Hi Jana, we need a driverless pallet stacker. Our dealers' smaller warehouse customers can't find people to shuttle pallets between floor and racking all day. It should pick up, carry and stack by itself, with no wires or tape in the floor. Plan on 200 a year. We're a truck maker with a cutting and welding shop. At that number there'll be no press dies or injection moulds, and two fitters assemble each truck.

The pallets are 800 x 1200, taken from the 800 side: two openings 227 mm wide and 100 mm high, either side of a 145 mm middle block, with bare floor under the openings. On the floor they stand 100 mm apart. The rated load is 1,600 kg with its centre 600 mm in. That has to go onto beams at 2.5 m, with the lift taking no more than half a minute, and 1,000 kg onto beams at 3.2 m. Sites have 2.6 m doors and 3 t goods lifts, which it rides in loaded. It must turn within a 1.5 m radius, do 1 m/s loaded, and climb, stop and hold on short 4% ramps with the load low. Twelve pallets an hour, three hours between charges.

People walk the same aisles, so ISO 3691-4 applies in both directions of travel, and stacking has to pass its stability test. If the power fails, someone on site must be able to lower the load and free the truck to be pushed. The dealers' technicians work out of a van with hand tools, and they have to get at the battery and the electronics that way.

The designer's answer:

## What the pallets and beams ask for

The forks carry a pallet 100 mm above its feet. With 100 mm to clear the beam, they must reach 2.7 m with 1,600 kg and 3.4 m with 1,000 kg. I size for 1,600 kg to 3.0 m, falling evenly to 1,200 kg at 3.6 m. The truck is rated only for what the brief asks, since more load higher up would tip it sooner: 1,600 kg to 2.7 m, falling evenly to 1,000 kg at 3.4 m. Before release, the safety controller has to be set to this chart and to stop the lift at 3.4 m; in the model it still allows the loads that I size for, up to 3.6 m.

The load is 15.7 kN. A 3 t lift leaves 1,400 kg for the truck.

## Where the weight stands

| Choice | Taken | Alternative, and why it loses |
|---|---|---|
| Support | legs inside the pallet's openings | Counterbalance: with the load 0.8 m ahead of the axle and the truck's centre 0.7 m behind, 1,830 kg only just balances. That is too heavy for the lift. |
| Leg position | under the forks | Outside the pallet: a 118 mm leg doesn't fit a 100 mm gap. |
| Mast | two stages | One stage stands over 3.4 m tall and misses the door. |
| Drive | one steered wheel | Two wheels steered by speed difference pivot about their own axle and drag the fixed load wheels sideways. |
| Springing | drive wheel | Sprung castors let a raised load lean. |

The load wheels stand 1,043 mm behind the drive wheel. The load centre falls 56 mm inside their axle, so at rest on a level floor the load can't tip the truck over its forks. About 95% of the load goes to these wheels. With the truck's share, each leg carries about 9 kN on two 80 mm wheels in a rocker.

## Ten millimetres between leg and fork top

Each fork is an upturned channel over its leg. From the floor: 30 mm clearance, a 50 mm leg, 4 mm air and a 6 mm deck, which puts the fork's top at 90 mm. The forks span 570 mm and leave 15 mm at the outer blocks.

- Leg, at the end of its root radius: 9 kN x 673 mm / (118 x 50²/6 mm³) = 123 MPa. The outer radius itself sees about 140, against a yield of 335 MPa for S355 this thick. The radii are dressed smooth; how many lifts they last has to be worked out before release.
- Fork, 40 mm from its face: 7.85 kN x 560 mm = 4.4 kN m, or about 145 MPa in the spars. The heel's own peak is estimated at 280 MPa, so spars and carriage plate are quenched steel. Each spar is one piece round its R40 heel, with no weld across it.

The heel holds a pallet up to 19 mm off the fork face, which adds 3% to the load's moment.

## Mast and lift

The inner mast rises 1,755 mm. Two leaf chains double that, taking the forks from 90 to 3,600 mm.

At the top, foot and head rollers are only 271 mm apart. Each carries 1,200 kg x 9.81 x 0.802 m / 0.271 m / 2 = 17.4 kN, plus about 1 kN for mast and carriage. The foot rollers are rated 29 kN and the head rollers 45 kN. The carriage rollers, 275 mm apart, take 18.6 kN each from the full load.

Two 40 mm cylinders push the mast head. Twice the load and carriage plus the inner mast is 36 kN, or about 151 bar with 5% lost to seal friction; relief is at 180. A 3.2 cm³ pump at 2,600 rpm and 90% efficiency raises the forks 0.1 m/s. At full stroke the 35 mm rods, counted as pinned over their 1,867 mm, buckle at about 44 kN and carry 14.

A check valve holds the load, together with a holding and a lowering valve in series, both shut without current. Hose-burst valves guard the cylinders, and a hand screw lowers the forks without power.

## One wheel that drives, steers and brakes

The traction motor stands still on a sprung carrier, and the gearbox turns below it. Its cables therefore don't twist with the steering.

- **Traction:** 68/17 x 45/6 = 30:1 gives 145 N m rated and 430 peak at a 230 mm wheel, or 1.26 and 3.7 kN. A 4% ramp takes 1.06 kN plus about 0.53 rolling, so ramps must be short.
- **Steering:** scrubbing on the tread's very edge would take 0.7 x 5.6 kN x 35 mm = 137 N m. The servo, through 215:1, gives 230.
- **Grip:** a 30 N/mm spring, pressed in 83 mm, gives 2.5 kN. A small ram on the lift's pressure adds force when loaded. The wheel moves 10 mm up and 20 down.
- **Brake:** 9 N m x 30 / 0.115 m = 2.35 kN. From 1.1 m/s, loaded on the level, the truck stops in about 0.7 m. A hand lever frees the brake for as long as it is held up.

## Seeing people

A navigation scanner above head height finds the way. The mast hides part of its rear view. Two corner safety scanners and a contact edge guard body-first travel. No personnel scanner looks past the forks, so forks-first travel is held to 0.3 m/s in marked zones.

## Pieces for a cutting and welding shop

| Pieces | Material | Process and what it asks |
|---|---|---|
| Legs, base tie | S355, 50 mm | flame-cut; the legs' holes drilled after welding |
| Chassis plates, mast ties, mast head | S355 | laser-cut, few bends |
| Uprights | S355 channel | sawn, welded, pressed straight; rollers graded to fit |
| Carriage plate, fork spars | wear steel 450 HB | flame- or laser-cut, preheated for welding |
| Gear housing | ductile iron | sand-cast on one core, parted through all three shaft axes |
| Gears | 16MnCr5, 42CrMo4 | turned, hobbed, hardened |
| Barrel, rod, gland | S355, chromed shaft steel, cast iron | sawn or turned |
| Valve block | aluminium 6061-T6 | milled, cross-drilled |
| Covers, console | ABS | vacuum-formed with draft, routed |

Motors, bevel gears, bearings, wheels, castors, chains, valves, controllers and scanners are bought, as is the 24 V, 173 Ah battery.

## Cables and hoses

The overhead harness drops through a duct on the right upright. The fork cable runs over a sheave beside the left chain, and a sprung slider keeps it taut. One hose feeds a tee at the mast foot, which splits to both cylinders.

## Assembly and service

1. Weld and paint the frames, then fit load wheels and castors.
2. Build the drive unit on the bench, raise it from below and pin its links.
3. Fit power pack and electronics.
4. Bolt in the outer mast and clamp the cylinders. Lower the inner mast with its carriage, then fit the head rollers.
5. Add canopy, battery, bumper and covers.

Six screws free the front cover, whose console leads unplug, and four the top cover. The battery, about 45 kg, is then unplugged, unscrewed and lifted out by two eyes. It has to rise about 440 mm to clear the controller panel, which is a heavy lift for two people. The charger stands behind the controller panel, which is held by five screws.

## Check against the brief

| Target | Verdict |
|---|---|
| 1,600 kg on 2.5 m beams | reach met: full load to 2.7 m; strength to be tested at the fork heels |
| 1,000 kg on 3.2 m beams | reach met: 1,000 kg at 3.4 m; strength to be tested with the above |
| Stability when stacking | to be tested, and expected to fail: with the loads that I size for, it tips sideways at an estimated 5% slope, where the test usually tilts 6%, the price of legs that fit the openings; what the lower rating gains is still to be worked out |
| Lift in 30 s | met: 2.61 m in 26 s |
| Pallet openings, 100 mm gaps | fit met: 15 mm beside the forks at the outer blocks, 10 mm above them; steering in that closely is to be tested |
| 2.6 m door | met: 2,285 mm lowered, about 2,315 with a pallet carried 50 mm clear of the floor |
| 3 t goods lift | met: 1,090 + 1,600 = 2,690 kg |
| 1.5 m turning radius | met: 1,361 mm over the bumper's corner |
| 1 m/s loaded | met body first: 1.11 m/s; forks first it is held to 0.3 |
| 4% ramp | met for short climbs; the brake holds 2.35 kN against 1.06, and the 1.29 kN left over stops 2,690 kg on the way down from 1.1 m/s in about 1.3 m |
| 12 pallets an hour for 3 h | to be tested; 25.6 V x 173 Ah = 4.4 kWh allows 1.2 kW on average at 80% discharge |
| No floor wires or tape | met |
| ISO 3691-4, body first | to be tested |
| ISO 3691-4, forks first | missed in shared aisles; marked zones only |
| Lowering and freeing by hand | lowering met, with the front cover off, which takes a 4 mm hex key; the truck needs a holder for one, which isn't in the model yet; pushing met only in part: one person holds the brake's lever while another pushes, and the truck rolls only the way its drive wheel points, since nothing steers it by hand |
| Hand-tool access | met for reaching them: ten cover screws; lifting the battery out is heavy work for two people |
| 200 a year, no dies or moulds | met: forming tools and a casting pattern only; the hours that two fitters need for each truck are still to be worked out |

## To do next

The model below has none of these yet. The first three hold up its release; the fourth must be ready before delivery.

1. **Tipping:** bolt ballast low into the front, within the 310 kg that the goods lift leaves for all additions. Find room for it and work out the slope gained by it and by the lower rating, then test it.
2. **Forks first:** add a safety-rated sensor that sees people beyond the forks and a carried load. Its place has to be worked out, and it makes the truck dearer.
3. **Pushing:** run a cable from the brake's lever to a spring-return grip for whoever pushes, and choose a steering motor that takes a hand crank. That needs 137 N m / 215 = 0.64 N m, plus gear losses. Two things have to be worked out: how the cable's sheath is held on the sprung carrier, since on the frame the wheel's 20 mm drop could free the brake, and how a crank turns in the 82 mm between steering motor and shelf.
4. **Battery:** provide a hand-wound hoist arm that hooks onto the mast. Its reach under the canopy has to be worked out.

design.py (build123d, millimetres) builds the pieces and their assembly, and ends with product, the parts list, where each made piece names the folder of its shop programs. Its other words: bodies: what moves as one, the first standing still; joins: how the copies of a body hold; joints: a tree, each at 0 in the pose drawn; stops: copies that meet at the end of a range; loops: pins that close a linkage; couples: gears, screws, belts and cables; followers: pushed along until they touch; rolls: how it runs on the floor; springs: their two ends; cables: drawn only; order: each copy with the way it comes from, and how far; show: about six seconds of the product at work; along: threaded on before the wire is fixed; carries: the load of its use; yearly: how many are made in a year; spec: the ratings, loads, sizes and flows of such a product; drives: what moves each axis; tools: tool points with their payload. Part 1 of 7:

FILE: design.py
"""Driverless pallet stacker, 1.6 t. The bumper's nose is at y = 0 and the forks point to +y."""

import math
from functools import cache

from build123d import *


SIDES = (1, -1)  # right, left
EDGE_BREAK, HAND_WAY = 0.5, 50  # the chamfer on cut plate that a hand meets, and the least width of a window that gets it too

# Chassis
CLEARANCE = 30
LEG_X, LEG_T, LEG_W, LEG_TIP = 195.5, 50, 118, 1470  # off the middle of the fork, to clear its conduit
BASE_TOP = CLEARANCE + LEG_T
FOOT_FRONT, FOOT_BACK = 440, 645
BASE_TIE_HALF, BASE_TIE_Y = 70, (470, 595)  # welded between the legs' stubs, away from their bending stress
LEG_ROOT_R, LEG_RELIEF, RELIEF_FLARE = 60, (330, 605), 12  # the outer radius is let into the foot to clear the fork's heel; a rated pallet gives 140 MPa there
SIDE_X, SIDE_T, SIDE_FRONT, SIDE_BACK, SIDE_TOP = 390, 12, 220, 610, 1165
SIDE_OUT = SIDE_X + SIDE_T
SIDE_STEP_Y, SIDE_STEP_Z = 490, 1120
BULKHEAD_T, ARCH_HALF, ARCH_TOP = 10, 140, 345
BULKHEAD_Y = FOOT_FRONT - BULKHEAD_T
HOSE_WAY, HARNESS_WAY, CHARGE_WAY, FORK_WAY, WAY_D = (170, 520), (290, 1010), (285, 935), (-355, 930), 44
SHELF_Z, SHELF_T, SHELF_FRONT = 690, 12, 120
SHELF_TOP = SHELF_Z + SHELF_T
LEFT_WAY, RIGHT_WAY, SHELF_WAY_D = (-266, 148), (175, 215), 40
BRAKE_WAY_D = 140  # encoder and brake come off upward through the shelf
FLOOR_Z, FLOOR_T, FLOOR_INNER = 34, 25, 92
FLOOR_TOP = FLOOR_Z + FLOOR_T
BUMPER_HALF, BUMPER_END, BUMPER_SWEEP, BUMPER_CORNER, BUMPER_DEPTH, BUMPER_H = 505, 490, 2400, 170, 26, 33
BUMPER_BULB, BUMPER_Z = 16, CLEARANCE + BUMPER_H / 2
EDGE_RAIL, EDGE_ROOM, EDGE_MOUTH = (9, 24), (5, 20), (1.5, 15)  # the safety edge's C-rail, the room in it and the mouth between its lips: depth and height
EDGE_SCREW_FRONT, EDGE_SCREW_CORNER, EDGE_SCREW_SIDE = (-8, -4, 0, 4, 8), 50, (230, 350, 470)  # degrees round the sweep and round the corner; y along the side
FLOOR_INSET = BUMPER_DEPTH + EDGE_RAIL[0]
CORNER_X = BUMPER_HALF - BUMPER_CORNER
CORNER_Y = BUMPER_SWEEP - math.sqrt((BUMPER_SWEEP - BUMPER_CORNER) ** 2 - CORNER_X ** 2)
SKIRT_Y, SKIRT_T, SKIRT_HALF = 31, 8, 313
GUARD_AT, GUARD_W, GUARD_H, GUARD_T = (403, 106), 88, 104, 4  # the two scanners' sight lines past the skirt meet 44 ahead of the bumper
GUARD_BACK, GUARD_FRONT, GUARD_CORNER, WING_W = 45, 41, 34, 38
ROOF_SCREWS = [(x, y) for x in (-20, 20) for y in (-20, 20)]
ROOF_PAD = (56, 4)
SAFETY_SCREWS = [(-25, 24), (25, 24)]

# Free wheels
WHEELBASE, DRIVE_Y = 1043, 295
LOAD_Y = DRIVE_Y + WHEELBASE
LOAD_D, LOAD_W, LOAD_HUB, TANDEM, ROCKER_T = 80, 70, 72, 52, 8
ROCKER_Z = CLEARANCE + LEG_T / 2
LOAD_WINDOW = (90, 204)
LOAD_AXLE_END = 18
CASTOR_AT, CASTOR_D, CASTOR_W, CASTOR_TRAIL, CASTOR_H = (272, 300), 150, 58, 30, 184
CASTOR_PLATE, CASTOR_HOLES, SHIM_T = (135, 110, 12), (105, 80), 2
CASTOR_SHELF_X, CASTOR_SHELF_T = 195, 20

# Suspension: two parallel links and a coil spring
LINK_X, LINK_LENGTH, LINK_Z, LINK_W, LINK_BOSS = -335, 175, (420, 560), 97, 24
TRAVEL, DROOP = 10, 20  # up and down from the castors' plane, for hollows and tread wear
ROD_WAY, ROD_SWAY = 19, 0.6  # the drop rod's hole in the shelf; it and the upper seat are set over by half of what the links' arc draws the rod in
LUG_FOOT, LUG_HEAD, LUG_SCALLOP = 50, 65, 15  # the lugs are ribs from the castor shelf to the shelf
LUG_T, LUG_GAP, LUG_R = 15, 102.5, 28
PIN_D, PIN_HEAD, PULLER_THREAD = 20, 4, (10, 20)
BUSH_FLANGE, BUSH_LENGTH = 1.5, 16.5
SPRING_X, SPRING_D, SPRING_WIRE, SPRING_COILS, SPRING_FREE, SEAT_T = 140, 80, 10, 10, 370, 10
RAM_AT, RAM, RAM_STUD, PLUNGER = (115, DRIVE_Y - 72), (32, 230), 32, (14, 200)  # the lift's pressure adds 0.3 kN to the wheel's load empty, and 2.2 kN laden
RAM_PORT, RAM_TURN = (40, 20), 20  # its hose nipple: out from the axis and down from the shelf
DROOP_SWITCH_AT, DROOP_GAP = (-60, 367), 2  # x and z on the bulkhead: the carrier's edge leaves the switch 16 down

# Drive unit, about the steering axis
WHEEL_D, WHEEL_W, WHEEL_WEB, WHEEL_PCD = 230, 70, (-22, -10), 76
AXLE_Z = WHEEL_D / 2
MODULE, INPUT_TEETH, SPUR_TEETH, BEVEL_TEETH, CROWN_TEETH, STEER_TEETH, PINION_TEETH, BACKLASH = 2, 17, 68, 6, 45, 123, 20, 0.1
BEVEL_X = MODULE * (INPUT_TEETH + SPUR_TEETH) / 2
STEER_Y = -MODULE * (STEER_TEETH + PINION_TEETH) / 2
CROWN_R, CROWN_INNER, CROWN_BACK = 64.5, 43, 104
BEVEL_FACE, SPIRAL_ANGLE, BEVEL_PRESSURE = (45, 65), 35, 24  # the teeth's ends, from the apex; the pressure angle is the transverse one
BEVEL_DEPTH, BEVEL_FORM = 1.67, {BEVEL_TEETH: (1.28, 2.15), CROWN_TEETH: (0.22, 0.91)}  # in modules: whole depth; addendum and tooth thickness
SPLINE_MODULE, SPLINE_TEETH, SPLINE_Z = 1, 28, (81, CROWN_BACK - 2)  # involute, on the wheel axle; the crown wheel is centred on its tips
AXLE_BEARING, BEVEL_BEARING = (30, 62, 17.25, 16, 14), (25, 52, 16.25, 15, 13)  # ISO 355 30206 and 30205: bore, outside, width, cone, cup
INPUT_BEARING, AXLE_SEAL = (25, 47, 12), (40, 68, 7)  # 6005; DIN 3760
NOSE_X, AXLE_SHOULDER, OUTER_CUP_X, CAP_X, CAP_T = 6, 16, 52, 122, 8
INNER_CUP_X, SEAL_X = AXLE_SHOULDER + AXLE_BEARING[2], NOSE_X + AXLE_SEAL[2] + 1
DRUM_R, DRUM_ROOM, CAP_BORE, CAP_PCD, AXLE_WAY = 84, 67, 138, 153, 54
NECK_R, NECK_WAY, NECK_ROOM, BEVEL_SEAT = 36, 44, 58, 190
TUB_Z, TUB_FLOOR, TUB_TOP, TUB_R, TUB_ROOM = 234, 254, 288, (52, 90), (34, 74)
INPUT_SEAT, INPUT_TEETH_Z, INPUT_UPPER, INPUT_TOP, MOTOR_SHAFT = 243, (257, 281), 290, 350, 14
SPUR_Z, SPUR_W, SPUR_HUB = 258, 22, 26
BEVEL_TOP = SPUR_Z + SPUR_HUB + BEVEL_BEARING[2]
LID_T, LID_R, LID_BORE = 20, (70, 90), 60
LID_TOP = TUB_TOP + LID_T
GEAR_Z, GEAR_W = 316, 20
RING_Z, RING_BORE, RING_OD, RING_T, RING_PITCH, RING_PCD, RING_SINK = 338, 90, 210, 25, 147.5, (112, 187), 8.6
RING_TOP, RING_SEAT, RING_PILOT, RING_RELIEF = RING_Z + RING_T, RING_OD + 0.05, 5, (154, 1.5)  # the carrier's recess, G7, centres the outer ring, and its relief clears the inner one
CARRIER_Z, CARRIER_T, CARRIER_HALF, CARRIER_Y = RING_TOP - RING_PILOT, 25, 188, (-195, 120)
CARRIER_TOP = CARRIER_Z + CARRIER_T
MOTOR_D, MOTOR_H, MOTOR_FLANGE, MOTOR_HOLES, MOTOR_PILOT, FLANGE_T = 150, 190, 160, 130, 130, 12
BRAKE_D, BRAKE_H, BRAKE_PCD, ENCODER_H, ENCODER_HOLES = 128, 57, 112, 24, 64
RELEASE_R, RELEASE_YOKE, RELEASE_LEVER, RELEASE_TURN = 45, (8, 5), 125, -60  # the brake's hand release
SERVO_FLANGE, SERVO_HOLES, SERVO_PILOT, SERVO_H, SERVO_SHAFT, SERVO_RATIO = 90, 70, 60, 225, 20, 35
PINION_LENGTH, NIP_HALF, NIP_T, NIP_REACH, NIP_H = 34, 33, 3, 17, 46
ZERO_AT, ZERO_GAP = (145, 68), 3
SPRING_FITTED = SHELF_Z - CARRIER_TOP - 2 * SEAT_T

# Mast
MAST_FRONT, MAST_DEPTH, MAST_FLANGE, MAST_WALL = 505, 140, 55, 15
MAST_Y, MAST_BACK = MAST_FRONT + MAST_DEPTH / 2, MAST_FRONT + MAST_DEPTH
OUTER_X, INNER_X, OUTER_TOP, HEIGHT = 322, 260, 2195, 2285
MAST_FOOT_T, INNER_BOTTOM = 20, 95
MAST_SCREWS, MAST_DOWEL_AT, MAST_DOWEL = [(355, y) for y in (540, 580, 620)], (355, 495), (12, 40)
STAY_Z, STAY_T, STAY_SCREWS, STAY_HOLE, STAY_GAP = 1000, 25, (535, 585), 16, 2  # wide holes and shims take up what the two weldments are off; the faces stay bare of paint
STAY_DOWEL_Y, STAY_DOWEL, STAY_DOWEL_DEPTH = STAY_SCREWS[0] + 19, (12, 36), 26  # reamed with the mast set and the rear screw tight; it takes the stay's 11.4 kN of shear, and the front washer laps its end
STAY_X = SIDE_X - STAY_GAP
TIE_Z, TIE_T, TIE_FRONT, TIE_BACK = 1990, 25, 385, 498
TIE_TOP = TIE_Z + TIE_T
TIE_CHEEK_T, TIE_CHEEK_TOP = 12, 2070
DUCT_AT, DUCT, DUCT_BOTTOM, TIE_WAY_D = (292, 475), (50, 60, 4), 1090, 32
TIE_BAR_Y, TIE_BAR_Z, DUCT_WAY_D = -17.5, 1545, 14  # the bar across the duct that the harness is tied to
CLIP_X, CLIP_Z, CLIP_RISE = -280, (1210, 1510, 1810), 7  # the fork cable on the left upright
LOW_TIE_Z = (130, 210)
MIDDLE_TIE_Z, MIDDLE_TIE_T = (1040, 1120), 8  # welded in before the rails, it holds the uprights against their sideways bow; it lies back out of the limit switch's range
BAND_HALF, BAND_Y, BAND_H, BAND_T, BAND_BEND = 355, (440, 612), 72, 10, 25
HEAD_Z, HEAD_T = 2245, 25
ROLLER_D, ROLLER_BORE, ROLLER_W = 109.2, 40, 28  # the middle of five grades, 0.4 apart; each channel is gauged, and takes the grade that leaves 0.4 to 0.8 at its tightest
STUB_COLLAR, STUB_PILOT = 8.5, 25  # 0.8 of side play at each roller, for masts straightened to 0.5
FOOT_ROLLER_Z, CARRIAGE_ROLLERS = 137, (155, 430)
HEAD_ROLLER_Z, HEAD_ROLLER_D, FIT_BOLT = 2163, 84, (20, 50, 21, 21)  # DIN 609: thread, length, shank and its length
RAIL_GAP, WEAR_PLUG, WEAR_PLUG_X, WEAR_PLAY = 3, (16, 35), 285, 0.3  # the rail passes the outer flange freely, and only a plug opposite the head roller backs it
RAIL, RAIL_Y, RAIL_Z = (40, 20), MAST_FRONT + MAST_WALL + RAIL_GAP, 360
HEAD_ROLLER_Y = RAIL_Y + RAIL[1] + 0.25 + HEAD_ROLLER_D / 2
STROKE = 1755  # the forks rise twice as far, from 90 to 3600
LIMIT_X, LIMIT_LEAD, LIMIT_GAP, LIMIT_LUG, LIMIT_LUG_Y = 66, 20, 2, (36, 10), 480  # the low tie slides past the limit switch, and covers it for the end of the stroke
LIMIT_Z = LOW_TIE_Z[1] + STROKE - LIMIT_LEAD
CHAIN_X, CHAIN_D, PULLEY_Y, PULLEY_Z, PULLEY_D, PULLEY_W, PULLEY_PIN = 111, 16, 547, 2150, 150, 36, 25
CHAIN_R = (PULLEY_D + CHAIN_D) / 2
HANGER_T, HANGER_GAP = 12, 40
SHEAVE_X, SHEAVE_W, FORK_CABLE_D = -68, 20, 8
SHEAVE_KEEP = 3  # the rim runs so close under the head plate that the cable cannot leave its groove
SLIDER_D, SLIDER_GUIDE, SLIDER_FLANGE, SLIDER_BORE, SLIDER_SINK, TAKE_UP = 20, 24, (31, 14), 10, 2, (-10, 25)  # the fork cable's sprung take-up, and its travel
TAKE_UP_D, TAKE_UP_WIRE, TAKE_UP_COILS, TAKE_UP_FREE, TAKE_UP_FITTED = 30, 2, 7, 90, 50  # 32 to 69 N on the cable
ANCHOR_SHANK, ANCHOR_HEAD, ANCHOR_RISE = 120, 35, 50  # each anchor takes up 35, and the two 3.3% of their chain
SPLIT_PIN, SPLIT_PIN_Z = (4, 3.6, 7.1, 8), 8 - ANCHOR_SHANK  # ISO 1234: hole, wire, width and height of the eye
CHAIN_PIN, COMB_SLOT, COMB_PITCH, COMB_END = 5.96, (2.6, 17), 5, 8  # ISO 4347 LH1034 (BL534)

# Lift cylinders
CYLINDER_AT, BARREL_D, BORE, ROD_D = (234, 472), 50, 40, 35
BASE_H, BASE_SPIGOT, PORT_Z, PORT_FACE, PISTON_H = 210, 8, 185, 22, 80
WELD_LAND, WELD_ROOT = 0.5, 2.5  # ISO 9692-1 single bevel, 45 degrees, through the barrel's whole wall and backed by the base
CLAMP_WAY, CLAMP_ASIDE, CLAMP_MOUTH = 58, 8, 20  # the tie's open seat: the cylinder comes in from behind, and moves outward into it
CLAMP_T, CLAMP_SCREWS = 10, [(178, 452), (178, 484)]
PISTON_Z = BASE_TOP + BASE_H + BASE_SPIGOT
GLAND_Z = PISTON_Z + PISTON_H + STROKE
BARREL_TOP, COLLAR_D, COLLAR_SOCKET, COLLAR_H, GLAND_THREAD, GLAND_HEAD = 2138, 60, 15, 67, 48, 15
COLLAR_CONE, COLLAR_THREAD_Z, GLAND_CORE = 12, 39, 46.4  # a 15 degree cone leads the piston's seal from the thread's core into the barrel
PISTON_SPIGOT, PISTON_STUD, GUIDE_RING, GUIDE_Z = (20, 16), 22, (37, 9.7), 23  # diameter and length; length; groove and width
BREATHER_AT = (0.5 - COLLAR_D / 2, 0, COLLAR_SOCKET + COLLAR_CONE + 5)  # vents the room above the piston
COLLAR_Z = BARREL_TOP - COLLAR_SOCKET
G14, G38 = (13.16, 1.337), (16.66, 1.337)  # ISO 228 pipe threads: diameter, pitch

# Carriage and forks
FORK_FACE, FORK_LENGTH, FORK_W, FORK_H, FORK_TOP, FORK_X = 682, 1150, 185, 55, 90, 192.5
DECK_T, SPAR_T, TAPER, TIP_HALF, NOSE_T, NOSE_H = 6, 25, 180, 42, 4, 28
SHANK_TOP, HEEL_R, SLOT_PLAY = 200, 40, 0.25  # each spar turns up into a slot of the carriage plate, and is welded along both sides from both faces
WELD_BEVEL = 8  # ISO 9692-1 double bevel, 45 degrees
TONGUE, CONDUIT = 34, (8, 1.5)  # the deck's end runs through the plate; tube and wall
BACK_T, BACK_HALF, BACK_TOP, PALLET_EYE_Z = 30, 330, 480, 130
CHEEK_X, CHEEK_T, BAR_Z, BAR_T, BAR_FRONT = 178, 20, 240, 25, 560
WIRE_AT, JUNCTION_AT, BAR_WAY = (0, 572), (-55, 626), (10, 626)
PAYLOAD, LOAD_CENTRE = 1600, 600  # up to 3000; from there the load chart falls evenly to 1200 kg at 3600

# Power pack
PUMP_AT, BLOCK_Z, BLOCK_HALF, BLOCK_FRONT, BLOCK_H = (305, 345), 590, 60, -83, 70
GALLERY_X, GALLERY_Y, GALLERY_D, RELIEF_Y, HOLDING_X, LOWERING_Y, DRAIN_X = 26, -63, 10, 20, -18, -16, -39
HAND_Z, HAND_CAVITY, HAND_DRAIN, RAM_FEED = 12, (12, 1, 9), 7, 6  # the lowering screw: height; thread, pitch and nose; its drain; the bore that feeds it and the traction ram
BANJO = (26, 28)  # height and reach
CAVITY, CAVITY_NOSE = (20, 26), (15, 36)  # M20 x 1.5 two-way cavity: diameter and depth of the side port's room, and of the bore that the valve's nose seals in
CAVITY_SEAT, CAVITY_THREAD = 1.6, 14  # the cone at its mouth, for the valve's own O-ring, and the depth of its thread
TANK_SCREWS = [(x, y) for x in (-50, 50) for y in (-36, 55)]
PUMP_FACE, PUMP_ASIDE, PORT_RING, PORT_RECESS = (72, 70), 6, (12, 2), (16, 1.5)  # an ISO 3601 O-ring seals the outlet, between two of the screws
PUMP_SCREWS, PUMP_MOTOR_SCREWS, BLOCK_SCREWS = [(PUMP_ASIDE + x, y) for x in (-20, 20) for y in (-23, 23)], [(0, -65), (0, 65)], (-30, 30)
TANK, TANK_NECK, TANK_FILLER = (140, 230, 270), (166, 30), (-45, -123)  # filled with 6.3 l, of which the full lift draws 4.4
PUMP_H, PUMP_TANG, PUMP_MOTOR = 66, 6, (110, 200)
TEE_AT, TEE, GAUGE_X, GAUGE_H = (0, 484), (56, 22, 40), -17, 55

# Electrics
BATTERY_AT, BATTERY, BATTERY_FOOT = (-115, 305), (410, 230, 270), (454, 110, 4)  # with the covers off, nothing stands over it
BATTERY_SCREWS, BATTERY_EYES = [(x, y) for x in (-216, 216) for y in (-35, 35)], (-90, 90)
BATTERY_PLUG_X, BATTERY_PLUG, BATTERY_PLUG_SCREWS, POLE_Y = 160, (56, 90, 40), [(0, -53), (0, 53)], 25
ISOLATOR_AT, ISOLATOR, ISOLATOR_KNOB, ISOLATOR_PLATE, ISOLATOR_SCREWS = (170, 385, 1160), (56, 40), (48, 52), (90, 85, 6), [(-36, 0), (36, 0)]
PANEL_Y, PANEL_T, PANEL_HALF, PANEL_TOP, PANEL_FOOT = 165, 5, 280, 1140, 40
PANEL_POSTS, PANEL_SCREWS = [(-354, 990), (123, 1120)], [(x, 137) for x in (-180, 0, 180)]
WAY_Z, FUSE_WAY = 1105, 910
PANEL_WAYS = {"Signal grommet": (204, WAY_Z + 3, 130, 40), "Power grommet": (200, FUSE_WAY - 10, 135, 60)}  # x, z, length, height
UNIT_BASE, SOCKET_DROP = 5, 14
UNITS = {  # width, height and depth of each unit; where it sits on the panel or the bulkhead, x and z
    "Traction controller": ((180, 140, 62), [(-160, 810)]),
    "Steering drive": ((100, 140, 45), [(-14, 810)]),
    "Contactor": ((56, 96, 52), [(71, 790)]),
    "Fuse holder": ((170, 96, 56), [(191, 790)]),
    "Computer": ((170, 130, 50), [(-190, 1020)]),
    "Safety controller": ((140, 130, 60), [(129, 1020)]),
    "Key relay": ((76, 100, 42), [(241, 1035)]),
    "Charger": ((120, 260, 70), [(182, 870)]),
    "Converter": ((110, 100, 40), [(280, 1095)]),
    "Pump controller": ((110, 110, 50), []),
}
ON_BULKHEAD, ON_SIDE_PLATE = ("Charger", "Converter"), {"Contactor": (250, 850), "Pump controller": (285, 1010)}  # y and z on the right side plate
SOCKETS = {  # one terminal or keyed socket for each lead, in rows along a unit's upper edge, the outer row first
    "Traction controller": [("U", "V", "W", "minus", "plus"), ("encoder", "CAN in", "CAN out", "safety", "key")],
    "Steering drive": [("motor", "minus", "plus"), ("CAN in", "safety", "key", "CAN out")],
    "Contactor": [("out", "in"), ("coil",)],
    "Fuse holder": [("traction", "steering", "switched", "line", "live", "charger", "pump", "control"), ("traction -", "steering -", "battery -", "converter -", "charger -", "pump -", "relay -")],
    "Computer": [("display", "drives", "navigation", "antenna", "safety"), ("battery", "charger", "supply", "board")],
    "Safety controller": [("computer", "left stop", "reset", "right scanner", "bumper", "right stop", "supply"), ("line coil", "steering", "traction", "valve in", "valve out", "holding", "pump", "pump coil"),
                          ("brake", "encoder", "left scanner", "height", "limit", "pressure", "droop", "charger")],
    "Key relay": [("switch", "plus", "minus"), ("converter", "pump", "traction", "steering")],
    "Charger": [("plus", "minus", "dock +", "dock -"), ("CAN", "interlock", "mains")],
    "Converter": [("plus", "minus"), ("board", "computer", "safety")],
    "Pump controller": [("motor -", "motor +", "plus", "minus"), ("key", "safety", "CAN")],
}
EARTH_AT, MAINS_GLAND_AT = (345, 868), (342, 928)  # x and z on the bulkhead, both under the inlet's cover
INLET_X, INLET_Z, INLET_DEPTH, INLET_T, INLET_WALL, INLET_FOOT, INLET_PLAY = 324, (850, 950), 58, 2, 4, 22, 0.5  # the room round the mains inlet's terminals
INLET_SCREWS = [((INLET_X + SIDE_X) / 2, z + way * (INLET_FOOT - 8)) for z, way in zip(INLET_Z, (-1, 1))]
BOARD_AT, BOARD, STANDOFF = (-22, 1010), (150, 90, 1.6), 10
BOARD_HOLES = [(x, y) for x in (-70, 0, 70) for y in (-40, 40)]
BOARD_PLUGS = {  # x and y on the board
    **{name: (x, 31) for name, x in (("supply", -52), ("CAN", -22), ("forks", 2), ("start", 28), ("zero", 50))},
    **{name: (16 * k - 56, -33) for k, name in enumerate(("projector 1", "projector 2", "projector 3", "amber lamp", "alarm", "right fan", "left fan", "valve"))},
}
FAN_AT, FAN, FAN_T, FAN_HOLES, FAN_DROP, FAN_BRACKET_T = (338, 166), 92, 25, 82.5, 62, 2
FAN_FOOT_SCREWS = [(-30, 16), (30, 16)]
STOP_AT, STOP_WELL, STOP_PLATE, STOP_SCREWS = (385, 1075), 60, (76, 96, 3), (-39, 39)
CONTACT_AT, CONTACT_PLATE, CONTACT_SCREWS, CONTACT_STUDS = (472, 480), (60, 260, 8), (-118, 118), (-55, 55)
SOCKET_AT, SOCKET_D, SOCKET_SCREWS = (472, 923), 40, (-32, 32)

# Canopy
CANOPY_T, CANOPY_FRONT, CANOPY_BACK = 6, 55, 432
CANOPY_TOP = TIE_TOP + CANOPY_T
CANOPY_SCREWS, CANOPY_WAY = [(x, 408) for x in (-290, -100, 100, 290)], (0, 225)
SCANNER_Y, SCANNER_W, SCANNER_Z, SCANNER_BODY, SCANNER_HEAD = 120, 106, 2097, 60, (74, 54)
STAND_HALF, STAND_FOOT, STAND_W, STAND_T, LEVEL_T, LEVEL_GAP = 56, 92, 100, 3, 6, 8
STAND_SCREWS = [(x, y) for x in (-78, 78) for y in (-36, 36)]
LEVEL_SCREWS, SCANNER_SCREWS = [(0, -36), (-32, 32), (32, 32)], [(0, 36), (-36, -30), (36, -30)]
LAMP, LAMP_DROP, LAMP_BRACKET_T, LAMP_BRACKET_W, LAMP_SCREWS = (140, 38, 54), 46, 3, 30, (-45, 45)
LAMPS = [(0, 150, 0, 27), (278, 262, 90, 37), (-278, 262, -90, 37)]  # x, y, heading, tilt from plumb
AMBER_AT, AMBER_D, AMBER_H, AMBER_PCD = (118, 328), 76, 180, 56
ALARM_AT, ALARM, ALARM_SCREWS = (282, 1896), (96, 116, 40), (-46, 46)
ANTENNA_Z, ANTENNA, ANTENNA_WAY = 1735, (34, 54, 14), 1807

# Covers
COVER_WALL, COVER_FOOT, COVER_TOP, COVER_BACK, COVER_HALF = 4.3, 168, 1190, 265, 411
COVER_EDGE, COVER_DRAFT, FACE_RADIUS, SHOULDER_X, HIP_Y = 22, 2, 1200, 356, 138
COVER_ROWS = [  # height; nose of the flanks; the middle panel's rise, half width and step; the keel's rise and half width; depth of the vent recess
    (140, 26, 0, 215, 45, 0, 70, 0), (320, 26, 0, 205, 45, 0, 70, 0), (392, 25, 0, 190, 42, 0, 70, 0), (452, 26, -26, 178, 42, 0, 70, 0), (490, 27, -25, 178, 42, 1, 70, 4),
    (620, 35, -12, 200, 40, 6, 80, 4), (760, 47, 4, 228, 34, 9, 92, 4), (900, 66, 14, 240, 32, 10, 102, 4), (960, 71, 18, 244, 32, 0, 104, 4), (995, 73, 20, 246, 32, 0, 104, 4),
    (1030, 75, 21, 248, 32, 0, 104, 0), (1135, 80, 26, 254, 32, 0, 104, 0), (1190, 96, 22, 256, 32, 0, 104, 0),
]
BADGE = [(78, 908), (168, 974), (194, 1021), (88, 1021), (62, 990)]
BADGE_Y, BADGE_LEAN, BADGE_T, BADGE_R = 40, 5, 2, 6
BOSS = [(1, BADGE_T), (8, 0), (12, 0), (16, 0.9), (20, 2.7), (25, 6.2), (62, 42), (-20, 42), (-20, BADGE_T)]  # the section round the badge: outward, and back from the crest
VENTS, VENT, VENT_X, VENT_TURN, VENT_SLANT = [520 + 30 * k for k in range(7)], (30, 12), 383, 30, 43  # routed from the front
FASCIA_HALF, FASCIA_TOP_HALF, FASCIA_TOP, FASCIA_T, TRIM_DROP, TRIM_W, TRIM_T = 313, 221, 308, 4, 22, 13, 1.5
COVER_SCREWS, PAD = [(243, z) for z in (300, 780, 1080)], (24, 5)
TOP_WALL, TOP_BACK, TOP_LIP, TOP_NOTCH, TOP_SCREWS = 3.7, 518, 1128, (330, 441), [(y, 1146) for y in (310, 455)]
CONSOLE_Y, CONSOLE_WALL, CONSOLE_FLANGE, PLINTH = 222, 3.3, (490, 228), (446, 192, 16)
POD, POD_Y, DISPLAY_AT, DISPLAY_TILT, DISPLAY, DISPLAY_BODY = (268, 148), -14, (-28, 38), 22, (188, 96, 3), (172, 80, 14)
HUMP, HUMP_AT, KEY_AT, BUTTON_AT, SWITCH_D = (128, 116, 47), (154, 28), (164, 22), (170, -62), 16
CONSOLE_SCREWS, CONSOLE_WAY = [(x, y) for x in (-235, 235) for y in (-40, 22)], (0, 12)

# Standard parts
PITCH = {3: 0.5, 4: 0.7, 5: 0.8, 6: 1, 8: 1.25, 10: 1.5, 12: 1.75, 16: 2, 20: 2.5}
CLEAR = {3: 3.4, 4: 4.5, 5: 5.5, 6: 6.6, 8: 9, 10: 11, 12: 13.5, 16: 17.5}
CAP_HEAD = {3: (5.5, 2.5), 4: (7, 3), 5: (8.5, 4), 6: (10, 5), 8: (13, 6), 10: (16, 8), 12: (18, 10)}  # ISO 4762: head, key
BUTTON_HEAD = {4: (7.6, 2.2, 2.5), 6: (10.5, 3.3, 4)}  # ISO 7380: head, height, key
HEX_HEAD = {12: (18, 7.5), 16: (24, 10), 20: (30, 12.5)}  # ISO 4017: flats, height
NUT = {4: (7, 3.2), 16: (24, 14.8)}  # ISO 4032: flats, height
CIRCLIP = {20: (19, 1.2), 25: (23.9, 1.2), 40: (37.5, 1.75)}  # DIN 471: groove, thickness
CIRCLIP_FORM = {20: (4, 2.6, 2, 4, 3.6), 25: (4.4, 3, 2, 4, 4.2), 40: (6, 4.4, 2.5, 5, 5.6)}  # lug height, back, plier hole, lug width, gap
TAPER_ROLLERS = {30: (7.5, 11.927, -100.123, 111.295), 25: (6.3, 11.921, -82.886, 93.196)}  # by bore: roller, its lean, the cones' apex, from there to the roller
TAPER_ANGLE = 13.856
SEAT_FIT, BALL_FIT, DOWEL_FIT, PRESS_FIT = 0.02, 0.014, 0.014, 0.04  # over size: seats of roller bearings, m6, of ball bearings, m5, hardened dowels, m6, and pressed pins, s6
AXLE_CUP, BEVEL_CUP, INPUT_CUP = AXLE_BEARING[1] - 0.035, BEVEL_BEARING[1] - 0.035, INPUT_BEARING[1] + 0.015  # housing bores: P7 for the cups; H7 for the ball bearings, whose outer rings slide in and float
KEYWAY = {10: (3, 3, 1.8, 1.4), 14: (5, 5, 3, 2.3), 20: (6, 6, 3.5, 2.8), 25: (8, 7, 4, 3.3)}  # DIN 6885: width, height, depth in shaft and hub
WASHER, STAY_WASHER = (6.4, 12, 1.6), (13, 30, 6)  # ISO 7089 M6; DIN 7349 M12
SHIM, SHIM_D = 1, {20: 28, 25: 35, 30: 42, 40: 50}  # DIN 988, chosen at assembly for the side play of links and rollers, and for the bevel set's mesh and preload
PIN_SHIM = 2  # under a headed pin's circlip; 0.5 to 3.5 is chosen at assembly, for what plate, welding and paint make of the fork's span
EARTH_WASHER, TERMINAL = (6.4, 11, 0.7), (6.4, 12, 0.8, 11, 10.5)  # DIN 6798; ring terminal M6: hole, ring, thickness, neck, sleeve
SENSOR_THREAD, HOLE_SINK = (12, 1), 0.5
GLAND_PORT = (16, 10, 1.5)  # EN 60423 thread of a cable gland: diameter, depth, pitch
PANEL_NUT = {12: (15, 2.5), 16: (19, 2.5), 22: (27, 4)}  # fine thread: flats, height

UP, CUT = (Align.CENTER, Align.CENTER, Align.MIN), Mode.SUBTRACT
DOWN = (Align.CENTER, Align.CENTER, Align.MAX)


# Sketches and features that many pieces share

def tan(degrees):
    return math.tan(math.radians(degrees))


def ring_of(radius, count, start=0, x=0):
    return [(x + radius * math.cos(a), radius * math.sin(a)) for a in (math.radians(start + 360 * k / count) for k in range(count))]


def corners_of(width, height):
    return [(x * width / 2, y * height / 2) for x in SIDES for y in SIDES]


def shifted(points, x, y):
    return [(x + u, y + v) for u, v in points]


def mirrored(half):
    return half + [(-p[0], *p[1:]) for p in reversed(half) if p[0]]


def outline(*corners):
    """A polygon; a third number rounds that corner."""
    with BuildSketch() as sketch:
        Polygon(*[c[:2] for c in corners], align=None)
        for c in corners:
            if len(c) > 2:
                fillet(sketch.vertices().sort_by_distance((c[0], c[1], 0))[0], c[2])
    return sketch.sketch


def holes(d, points):
    with Locations(*points):
        Circle(d / 2, mode=CUT)


def revolved(*corners):
    """A body of revolution about z through (radius, z); a third number chamfers that corner."""
    with BuildPart() as body:
        with BuildSketch(Plane.XZ) as half:
            Polygon(*[c[:2] for c in corners], align=None)
            for c in corners:
                if len(c) > 2:
                    chamfer(half.vertices().sort_by_distance((c[0], c[1], 0))[0], c[2])
        revolve(axis=Axis.Z)
    return body.part


def sleeve(bore, outside, z0, z1):
    return revolved((bore / 2, z0), (outside / 2, z0), (outside / 2, z1), (bore / 2, z1))


def blind_hole(d, depth):
    """The room of a drilled hole that runs down from z = 0."""
    return revolved((0, 0), (d / 2, 0), (d / 2, -depth), (0, -depth - d / 2 / tan(59)))


def tapped_hole(d, depth, pitch=None):
    """The room of a blind tapped hole: the thread, and the core hole 3 pitches deeper."""
    pitch = pitch or PITCH[d]
    core, deep = round((d - pitch) * 20) / 40, depth + 3 * pitch
    return revolved((0, 0), (d / 2, 0), (d / 2, -depth), (core, -depth), (core, -deep), (0, -deep - core / tan(59)))


def lead_in(d, length, angle=30):
    """The room of the chamfer at the mouth of a bore that runs down from z = 0."""
    return revolved((0, 0), (d / 2 + length * tan(angle), 0), (d / 2, -length), (0, -length))


def cut_at(tool, places):
    with Locations(*places):
        add(tool, mode=CUT)


def cut_rims(face):
    return [rim for rim in face.wires() if max(rim.bounding_box().size) >= HAND_WAY]


def deburred(blank):
    """With the outline and the windows of both faces broken."""
    with BuildPart() as piece:
        add(blank)
        chamfer([edge for face in piece.faces().filter_by(Plane.XY) for rim in cut_rims(face) for edge in rim.edges()], EDGE_BREAK)
    return piece.part


def countersunk(blank):
    """With a lead-in at both ends of each hole through the plate."""
    with BuildPart() as piece:
        add(blank)
        chamfer([e for e in piece.edges().filter_by(Plane.XY) if e.is_closed], HOLE_SINK)
    return piece.part


def aimed(x, y, z, way):
    return Plane((x, y, z), z_dir=way).location


def on_side(x, y=0, z=0):
    """A piece's x, y and z lie along the truck's y, z and x."""
    return Pos(x, y, z) * Plane.YZ.location


def on_front(x, y, z=0):
    """A piece's x, y and z lie along the truck's x, z and -y."""
    return Pos(x, y, z) * Plane.XZ.location


def strip(points, thickness, radius):
    """The section of a bent sheet, about the corners of its middle line."""
    ways = [(Vector(b) - Vector(a)).normalized() for a, b in zip(points, points[1:])]
    sides = []
    for hand in SIDES:
        side = []
        for p, a, b in zip(points, ways[:1] + ways, ways + ways[-1:]):
            q = Vector(p) + Vector(-a.Y - b.Y, a.X + b.X) * (hand * thickness / 2 / (1 + a.dot(b)))
            turn = a.cross(b).Z * hand
            side.append((q.X, q.Y) if abs(turn) < 1e-9 else (q.X, q.Y, radius + thickness * (turn < 0)))
        sides.append(side)
    return outline(*sides[0], *reversed(sides[1]))


def grown(points, by):
    """The corners of an anticlockwise polygon, moved outward."""
    ways = [(Vector(b) - Vector(a)).normalized() for a, b in zip(points, points[1:] + points[:1])]
    out = [Vector(w.Y, -w.X) for w in ways]
    return [tuple(Vector(p) + (a + b) * (by / (1 + a.dot(b))))[:2] for p, a, b in zip(points, out[-1:] + out, out)]


def gear(teeth, module=MODULE, backlash=BACKLASH):
    """An involute spur gear, 20 degrees, with a tooth on +x."""
    pitch = module * teeth / 2
    base, tip, root = pitch * math.cos(math.radians(20)), pitch + module, pitch - 1.25 * module
    involute = lambda r: math.tan(math.acos(min(base / r, 1))) - math.acos(min(base / r, 1))
    half = lambda r: (math.pi * module / 2 - backlash) / (2 * pitch) + involute(pitch) - involute(r)
    at = lambda r, a: (r * math.cos(a), r * math.sin(a))
    flank, step = [(r, half(r)) for r in (root, pitch - 0.1 * module, tip)], 2 * math.pi / teeth
    edges = []
    for a in (k * step for k in range(teeth)):
        rising, falling = [at(r, a - h) for r, h in flank], [at(r, a + h) for r, h in flank]
        edges += [Edge.make_three_point_arc(*rising), Edge.make_line(rising[-1], falling[-1]), Edge.make_three_point_arc(*falling[::-1]), Edge.make_line(falling[0], at(root, a + step - flank[0][1]))]
    return Face(Wire(edges))


def hub_keyway(bore, z0, z1):
    width, _, _, depth = KEYWAY[bore]
    with Locations((0, 0, z0)):
        Box(bore / 2 + depth, width, z1 - z0, align=(Align.MIN, Align.CENTER, Align.MIN), mode=CUT)


def key_place(shaft, z):
    """The floor of a shaft's keyway on +x."""
    return Plane((shaft / 2 - KEYWAY[shaft][2], 0, z), x_dir=(0, 0, 1), z_dir=(1, 0, 0)).location


def shaft_keyway(shaft, z, length):
    cut_at(make_key(shaft, length), [key_place(shaft, z)])


def headed_pin(d, grip, seat):
    """The head bears on z = 0, and the seat under it is pressed into the first lug; a circlip holds the far end."""
    r, tight, (groove, clip) = (d - 0.03) / 2, (d + PRESS_FIT) / 2, CIRCLIP[d]
    return revolved((0, -PIN_HEAD), (d / 2 + 4, -PIN_HEAD, 0.5), (d / 2 + 4, 0), (tight, 0), (tight, seat - 1), (r, seat), (r, grip), (groove / 2, grip), (groove / 2, grip + clip + 0.1), (r, grip + clip + 0.1),
                    (r, grip + 5, 1), (0, grip + 5))


# Standard parts

@cache
def make_hex_bolt(d, length):
    flats, height = HEX_HEAD[d]
    with BuildPart() as bolt:
        with BuildSketch():
            RegularPolygon(flats / 2, 6, major_radius=False)
        extrude(amount=height)
        add(revolved((0, -length), (d / 2, -length, d / 12), (d / 2, 0), (0, 0)))
    return bolt.part


@cache
def make_fit_bolt():
    d, length, shank, grip = FIT_BOLT
    with BuildPart() as bolt:
        add(make_hex_bolt(d, length))
        add(revolved((0, -grip), (shank / 2, -grip, 0.4), (shank / 2, 0), (0, 0)))
    return bolt.part


@cache
def make_screw(standard, d, length):
    if standard == "ISO4017":
        return make_hex_bolt(d, length)
    with BuildPart() as screw:
        if standard == "ISO4762":
            (head, key), top = CAP_HEAD[d], d
            add(revolved((0, -length), (d / 2, -length, d / 12), (d / 2, 0), (head / 2, 0), (head / 2, top, d / 10), (0, top)))
        else:
            head, top, key = BUTTON_HEAD[d]
            add(revolved((0, -length), (d / 2, -length, d / 12), (d / 2, 0), (head / 2, 0), (head / 2, 0.15 * top), (0.4 * head, 0.65 * top), (0.25 * head, top), (0, top)))
        with BuildSketch(Plane.XY.offset(top)):
            RegularPolygon(key / 2, 6, major_radius=False)
        extrude(amount=-0.4 * d, mode=CUT)
    return screw.part


@cache
def make_nut(d):
    with BuildPart() as nut:
        with BuildSketch():
            RegularPolygon(NUT[d][0] / 2, 6, major_radius=False)
            Circle(d / 2, mode=CUT)
        extrude(amount=NUT[d][1])
    return nut.part


@cache
def make_nylon_insert_nut(d):
    with BuildPart() as nut:
        add(make_nut(d))
        add(revolved((d / 2, 0), (0.82 * d, 0), (0.82 * d, 1.25 * d, 0.5), (d / 2, 1.25 * d)))
    return nut.part


@cache
def make_circlip(shaft):
    (groove, thickness), (lug, back, hole, wide, gap) = CIRCLIP[shaft], CIRCLIP_FORM[shaft]
    inner, across = groove / 2, (gap + wide) / 2
    down = math.sqrt((inner + lug - hole) ** 2 - across ** 2)
    with BuildPart() as clip:
        with BuildSketch() as flat:
            with Locations((0, 0.2 * back)):
                Circle(inner + 0.8 * back)
            with Locations((-across, -0.6 * inner), (across, -0.6 * inner)):
                Rectangle(wide, inner + lug, align=(Align.CENTER, Align.MAX))
            Circle(inner + lug, mode=Mode.INTERSECT)
            Circle(inner, mode=CUT)
            Rectangle(gap, inner + 2 * lug, align=(Align.CENTER, Align.MAX), mode=CUT)
            fillet(flat.vertices(), 0.15 * back)
            holes(hole, [(-across, -down), (across, -down)])
        extrude(amount=thickness)
    return clip.part


@cache
def make_key(shaft, length):
    with BuildPart() as key:
        with BuildSketch():
            SlotOverall(length, KEYWAY[shaft][0])
        extrude(amount=KEYWAY[shaft][1])
    return key.part


@cache
def make_dowel(d, length):
    return revolved((0, 0), (d / 2, 0, 0.5), (d / 2, length, 0.5), (0, length))


@cache
def make_sleeve(bore, outside, length):
    return sleeve(bore, outside, 0, length)


def make_shim(bore, thickness=SHIM):
    return make_sleeve(bore + 0.1, SHIM_D[bore], thickness)


@cache
def make_flanged_bush(bore):
    """The flange lies on z = 0, the sleeve below it."""
    r, end = bore / 2 + 1.5, BUSH_FLANGE - BUSH_LENGTH
    return revolved((bore / 2, end), (r, end, 0.5), (r, 0), (r + 3.5, 0), (r + 3.5, BUSH_FLANGE), (bore / 2, BUSH_FLANGE))


@cache
def make_lip_seal(shaft, outside, width=7):
    r, rim = shaft / 2, outside / 2
    return revolved((r, 0), (r + 1.5, 0), (r + 1.5, width - 2), (rim - 1.5, width - 2), (rim - 1.5, 0), (rim, 0), (rim, width), (r + 0.8, width), (r + 0.8, 3), (r, 2))


@cache
def make_o_ring(bore, cord):
    with BuildPart() as ring:
        Torus((bore + cord) / 2, cord / 2)
    return ring.part


@cache
def make_bearing_cup(size):
    """The cup's back lies on z = 0."""
    bore, outside, _, _, cup = size
    race = lambda z: 0.04 + (z - TAPER_ROLLERS[bore][2]) * tan(TAPER_ANGLE)
    with BuildPart() as ring:
        Cylinder(outside / 2, cup, align=UP)
        fillet(ring.edges().filter_by(GeomType.CIRCLE).sort_by(Axis.Z)[0], 1)
        Cone(race(0), race(cup), cup, align=UP, mode=CUT)
    return ring.part


@cache
def make_bearing_cone(size):
    """The cone with its sixteen rollers and their cage."""
    (bore, outside, width, cone, _), (roller, lean, apex, reach) = size, TAPER_ROLLERS[size[0]]
    half, length, low, high = TAPER_ANGLE - lean, 0.68 * cone, width - 0.87 * cone, width - 0.19 * cone
    r_low, r_high = ((z - apex) * tan(lean - half) + 0.05 for z in (low, high))
    cage, flare = (bore + outside) / 4 + 0.2 * roller, 0.41 * cone * tan(lean)
    with BuildPart() as ring:
        with Locations((0, 0, (low + high) / 2)):
            Cone(cage - flare, cage + flare, 0.82 * cone)
            Cone(cage - flare - 0.12 * roller, cage + flare - 0.12 * roller, 0.82 * cone, mode=CUT)
        with Locations(*[Rot(0, 0, 22.5 * k) * Pos(0, 0, apex) * Rot(0, lean, 0) * Pos(0, 0, reach) for k in range(16)]):
            Cone((reach - length / 2) * tan(half), (reach + length / 2) * tan(half), length)
        add(revolved((bore / 2, width - cone), (r_low + 0.12 * roller, width - cone), (r_low + 0.12 * roller, low), (r_low, low), (r_high, high), (r_high + 0.35 * roller, high), (r_high + 0.35 * roller, width), (bore / 2, width)))
        fillet(ring.edges().filter_by(GeomType.CIRCLE).group_by(Axis.Z)[-1].sort_by(SortBy.RADIUS)[0], 1)
    return ring.part


@cache
def make_ball_bearing_ring(outer):
    """The rib on the inner ring is the row of balls."""
    bore, outside, width = INPUT_BEARING
    r, edge = bore / 2 + 3.45 + 0.04 * outer, outside / 2 if outer else bore / 2
    return revolved((edge, 0), (r, 0), (r, width / 2 - 3), (r + 3, width / 2), (r, width / 2 + 3), (r, width), (edge, width))


@cache
def make_cable_gland():
    with BuildPart() as gland:
        with BuildSketch():
            RegularPolygon(9.5, 6, major_radius=False)
        extrude(amount=3.5)
        add(revolved((0, -8), (8, -8), (8, 0), (7.6, 0), (7.6, 5.5), (10.6, 5.5), (10.6, 25, 3), (0, 25)))
        Cylinder(FORK_CABLE_D / 2, 50, mode=CUT)
    return gland.part


@cache
def make_sensor(length):
    """An M12 barrel sensor with its face on z = 0 and its plug on top."""
    return revolved((0, 0), (6, 0, 0.5), (6, length), (7.5, length), (7.5, length + 12), (4, length + 18), (0, length + 18))


# Chassis: one weldment of S355 plate, MAG fillet welds

def leg_blank():
    """Turned over, it is the left leg."""
    inner, outer, (front, back) = LEG_X - LEG_W / 2, LEG_X + LEG_W / 2, BASE_TIE_Y
    with BuildPart() as leg:
        with BuildSketch():
            add(outline((inner, FOOT_FRONT), (SIDE_X, FOOT_FRONT), (SIDE_X, FOOT_BACK), (LEG_RELIEF[0] + RELIEF_FLARE, FOOT_BACK), (*LEG_RELIEF, 20), (outer, LEG_RELIEF[1], LEG_ROOT_R), (outer, LEG_TIP, 30),
                        (inner, LEG_TIP, 30), (inner, back, LEG_ROOT_R), (BASE_TIE_HALF, back), (BASE_TIE_HALF, front), (inner, front, 20)))
            with Locations((LEG_X, LOAD_Y)):
                RectangleRounded(*LOAD_WINDOW, 5, mode=CUT)
            holes(16, MAST_SCREWS)
            holes(MAST_DOWEL[0], [MAST_DOWEL_AT])
            holes(21, [CYLINDER_AT])
            holes(6, [(LEG_X + (LEG_W + LOAD_WINDOW[0]) / 4, LOAD_Y)])
        extrude(amount=LEG_T)
        with Locations(on_side(LEG_X, LOAD_Y, LEG_T / 2)):
            Cylinder(PIN_D / 2, LEG_W, mode=CUT)
    return leg.part


@cache
def make_leg():
    return countersunk(deburred(leg_blank()))


WIRE_SCREWS = shifted([(-42, -20), (42, -20)], *WIRE_AT)

def base_tie_blank():
    with BuildPart() as tie:
        with BuildSketch():
            add(outline(*mirrored([(BASE_TIE_HALF, y) for y in BASE_TIE_Y])))
        extrude(amount=LEG_T)
    return tie.part


@cache
def make_base_tie():
    """Its ends are bevelled from both faces for their welds."""
    with BuildPart() as tie:
        add(base_tie_blank())
        chamfer(tie.edges().filter_by(Axis.Y), WELD_BEVEL)
        chamfer(tie.edges().filter_by(Axis.X), EDGE_BREAK)
        cut_at(tapped_hole(5, 13), [(x, y, LEG_T) for x, y in WIRE_SCREWS + [TEE_AT]])
    return tie.part


def side_plate_blank(charging):
    with BuildPart() as plate:
        with BuildSketch():
            add(outline((SIDE_FRONT, CLEARANCE), (FOOT_BACK, CLEARANCE), (FOOT_BACK, BASE_TOP + 30, 10), (SIDE_BACK, BASE_TOP + 120, 40), (SIDE_BACK, SIDE_STEP_Z, 30), (SIDE_STEP_Y, SIDE_STEP_Z, 8),
                        (SIDE_STEP_Y, SIDE_TOP, 10), (SIDE_FRONT + 35, SIDE_TOP, 10), (SIDE_FRONT, SIDE_STEP_Z - 20, 10)))
            holes(6, COVER_SCREWS + TOP_SCREWS)
            holes(STAY_HOLE, [(y, STAY_Z) for y in STAY_SCREWS])
            holes(STAY_DOWEL[0], [(STAY_DOWEL_Y, STAY_Z)])
            holes(STOP_WELL, [STOP_AT])
            holes(5, shifted([(0, v) for v in STOP_SCREWS], *STOP_AT))
            if charging:
                holes(5, shifted([(0, v) for v in CONTACT_SCREWS], *CONTACT_AT) + shifted([(0, v) for v in SOCKET_SCREWS], *SOCKET_AT))
                holes(30, shifted([(0, v) for v in CONTACT_STUDS], *CONTACT_AT))
                holes(SOCKET_D + 1, [SOCKET_AT])
                holes(5, [p for name, spot in ON_SIDE_PLATE.items() for p in shifted(unit_holes(name), *spot)])
        extrude(amount=SIDE_T)
    return plate.part


@cache
def make_right_side_plate():
    return deburred(side_plate_blank(charging=True))


@cache
def make_left_side_plate():
    return deburred(side_plate_blank(charging=False))


def unit_holes(name):
    width, height, _ = UNITS[name][0]
    return corners_of(width - 14, height - 14) if width > 60 else [(0, s * (height - 14) / 2) for s in SIDES]


def unit_screws(on_bulkhead):
    return [p for name, (_, spots) in UNITS.items() if (name in ON_BULKHEAD) == on_bulkhead for spot in spots for p in shifted(unit_holes(name), *spot)]


BULKHEAD_WAYS = [HOSE_WAY, CHARGE_WAY, HARNESS_WAY, FORK_WAY]


def bulkhead_blank():
    with BuildPart() as plate:
        with BuildSketch():
            add(outline(*mirrored([(ARCH_HALF, ARCH_TOP, 40), (ARCH_HALF, CLEARANCE), (SIDE_X, CLEARANCE), (SIDE_X, SIDE_TOP)])))
            holes(WAY_D, BULKHEAD_WAYS)
            holes(CLEAR[10], [(PUMP_AT[0] + x, BLOCK_Z + BLOCK_H / 2) for x in BLOCK_SCREWS])
            holes(CLEAR[8], PANEL_POSTS)
            holes(5, unit_screws(True) + INLET_SCREWS)
            holes(6, [EARTH_AT])
            holes(GLAND_PORT[0], [MAINS_GLAND_AT])
            holes(SENSOR_THREAD[0], [DROOP_SWITCH_AT])
        extrude(amount=BULKHEAD_T)
    return plate.part


@cache
def make_bulkhead():
    return deburred(bulkhead_blank())


def fan_place(side):
    """Under the shelf, with -y facing the vents."""
    return Pos(side * FAN_AT[0], FAN_AT[1], SHELF_Z) * Rot(0, 0, side * (90 - VENT_TURN))


@cache
def make_shelf():
    with BuildPart() as shelf:
        with BuildSketch():
            add(outline(*mirrored([(325, SHELF_FRONT, 10), (SIDE_X - 12, SIDE_FRONT - 10), (SIDE_X, SIDE_FRONT + 5), (SIDE_X, BULKHEAD_Y)])))
            with Locations(PUMP_AT):
                RectangleRounded(PUMP_MOTOR[0] + 14, 154, 45, mode=CUT)
            holes(SHELF_WAY_D, [LEFT_WAY, RIGHT_WAY])
            holes(BRAKE_WAY_D, [(0, DRIVE_Y)])
            holes(ROD_WAY, [(SPRING_X - ROD_SWAY, DRIVE_Y)])
            holes(CLEAR[16], [RAM_AT])
            holes(8, shifted(BATTERY_SCREWS, *BATTERY_AT))
            holes(6, PANEL_SCREWS)
            holes(5, [tuple((fan_place(s) * Pos(*p)).position)[:2] for s in SIDES for p in FAN_FOOT_SCREWS])
        extrude(amount=SHELF_T)
    return shelf.part


@cache
def make_castor_shelf():
    with BuildPart() as shelf:
        with BuildSketch():
            add(outline((CASTOR_SHELF_X, SIDE_FRONT, 25), (SIDE_X, SIDE_FRONT), (SIDE_X, BULKHEAD_Y), (CASTOR_SHELF_X, BULKHEAD_Y)))
            holes(10, shifted(corners_of(*CASTOR_HOLES), *CASTOR_AT))
        extrude(amount=CASTOR_SHELF_T)
    return shelf.part


@cache
def make_link_lug():
    """Welded to the side plate and to both shelves, which take the drive and brake force in their planes. The scallop clears a cover screw."""
    foot, edge = CASTOR_H + SHIM_T + CASTOR_SHELF_T, LINK_X + LUG_R
    with BuildPart() as lug:
        with BuildSketch():
            add(outline((-SIDE_X, foot), (LUG_FOOT - SIDE_X, foot), (edge, LINK_Z[0] - LUG_R, 60), (edge, LINK_Z[1] + LUG_R, 60), (LUG_HEAD - SIDE_X, SHELF_Z), (-SIDE_X, SHELF_Z)))
            holes(2 * LUG_SCALLOP, [(-SIDE_X, COVER_SCREWS[0][1])])
            holes(PIN_D, [(LINK_X, z) for z in LINK_Z])
        extrude(amount=LUG_T)
    return lug.part


def bumper_plan(inset):
    """All that lies within the bumper's face, moved in by inset."""
    x, y = CORNER_X, CORNER_Y
    reach = (BUMPER_SWEEP - inset) / (BUMPER_SWEEP - BUMPER_CORNER)
    joint, half = (x * reach, BUMPER_SWEEP + (y - BUMPER_SWEEP) * reach), BUMPER_HALF - inset
    with BuildSketch() as plan:
        with BuildLine():
            ThreePointArc((-joint[0], joint[1]), (0, inset), joint)
            RadiusArc(joint, (half, y), inset - BUMPER_CORNER)
            Polyline((half, y), (half, BUMPER_END), (-half, BUMPER_END), (-half, y))
            RadiusArc((-half, y), (-joint[0], joint[1]), inset - BUMPER_CORNER)
        make_face()
    return plan.sketch


def bumper_band(inset, depth, height):
    """A band that follows the bumper's face, about z = 0."""
    with BuildPart() as band:
        with BuildSketch():
            add(bumper_plan(inset))
            add(bumper_plan(inset + depth), mode=CUT)
        extrude(amount=height / 2, both=True)
    return band.part


EDGE_SCREWS = [  # on the floor plate's edge
    *[Pos(0, BUMPER_SWEEP) * Rot(0, 0, turn) * on_front(0, FLOOR_INSET - BUMPER_SWEEP, BUMPER_Z) for turn in EDGE_SCREW_FRONT],
    *[Pos(s * CORNER_X, CORNER_Y) * Rot(0, 0, s * EDGE_SCREW_CORNER) * on_front(0, FLOOR_INSET - BUMPER_CORNER, BUMPER_Z) for s in SIDES],
    *[aimed(s * (BUMPER_HALF - FLOOR_INSET), y, BUMPER_Z, (s, 0, 0)) for s in SIDES for y in EDGE_SCREW_SIDE],
]


def floor_plate_blank():
    with BuildPart() as plate:
        with BuildSketch():
            add(bumper_plan(FLOOR_INSET))
            add(outline(*mirrored([(200, FLOOR_INNER, 20), (330, 180, 20), (SIDE_X - 15, SIDE_FRONT), (SIDE_OUT, SIDE_FRONT), (SIDE_OUT, BUMPER_END + 10)])), mode=CUT)
        extrude(amount=FLOOR_T)
    return plate.part


@cache
def make_floor_plate():
    with BuildPart() as plate:
        add(deburred(floor_plate_blank()))
        cut_at(tapped_hole(4, 10), [Pos(0, 0, -FLOOR_Z) * at for at in EDGE_SCREWS])
    return plate.part


EDGE_BASE = EDGE_RAIL[0] - EDGE_ROOM[0] - EDGE_MOUTH[0]


@cache
def make_bumper_rail():
    with BuildPart() as rail:
        add(bumper_band(BUMPER_DEPTH, *EDGE_RAIL))
        add(bumper_band(BUMPER_DEPTH + EDGE_MOUTH[0], *EDGE_ROOM), mode=CUT)
        add(bumper_band(BUMPER_DEPTH, *EDGE_MOUTH), mode=CUT)
        cut_at(sleeve(0, CLEAR[4], -1, EDGE_BASE + 1), [Pos(0, 0, -BUMPER_Z) * at for at in EDGE_SCREWS])
    return rail.part


@cache
def make_bumper_edge():
    """Its T-foot clips in behind the rail's lips."""
    lip, mouth = EDGE_MOUTH
    with BuildPart() as edge:
        add(bumper_band(0, BUMPER_BULB, BUMPER_H))
        face = bumper_plan(0).wire()
        fillet([e for e in edge.edges().filter_by(Plane.XY) if e.center().Y < BUMPER_END - 1 and face.distance_to(tuple(e @ 0.5)[:2]) < 0.01], 12)
        add(bumper_band(BUMPER_BULB, BUMPER_DEPTH - BUMPER_BULB, EDGE_RAIL[1]))
        add(bumper_band(BUMPER_DEPTH, lip, mouth))
        add(bumper_band(BUMPER_DEPTH + lip, EDGE_ROOM[0] / 2, mouth + 3))
    return edge.part
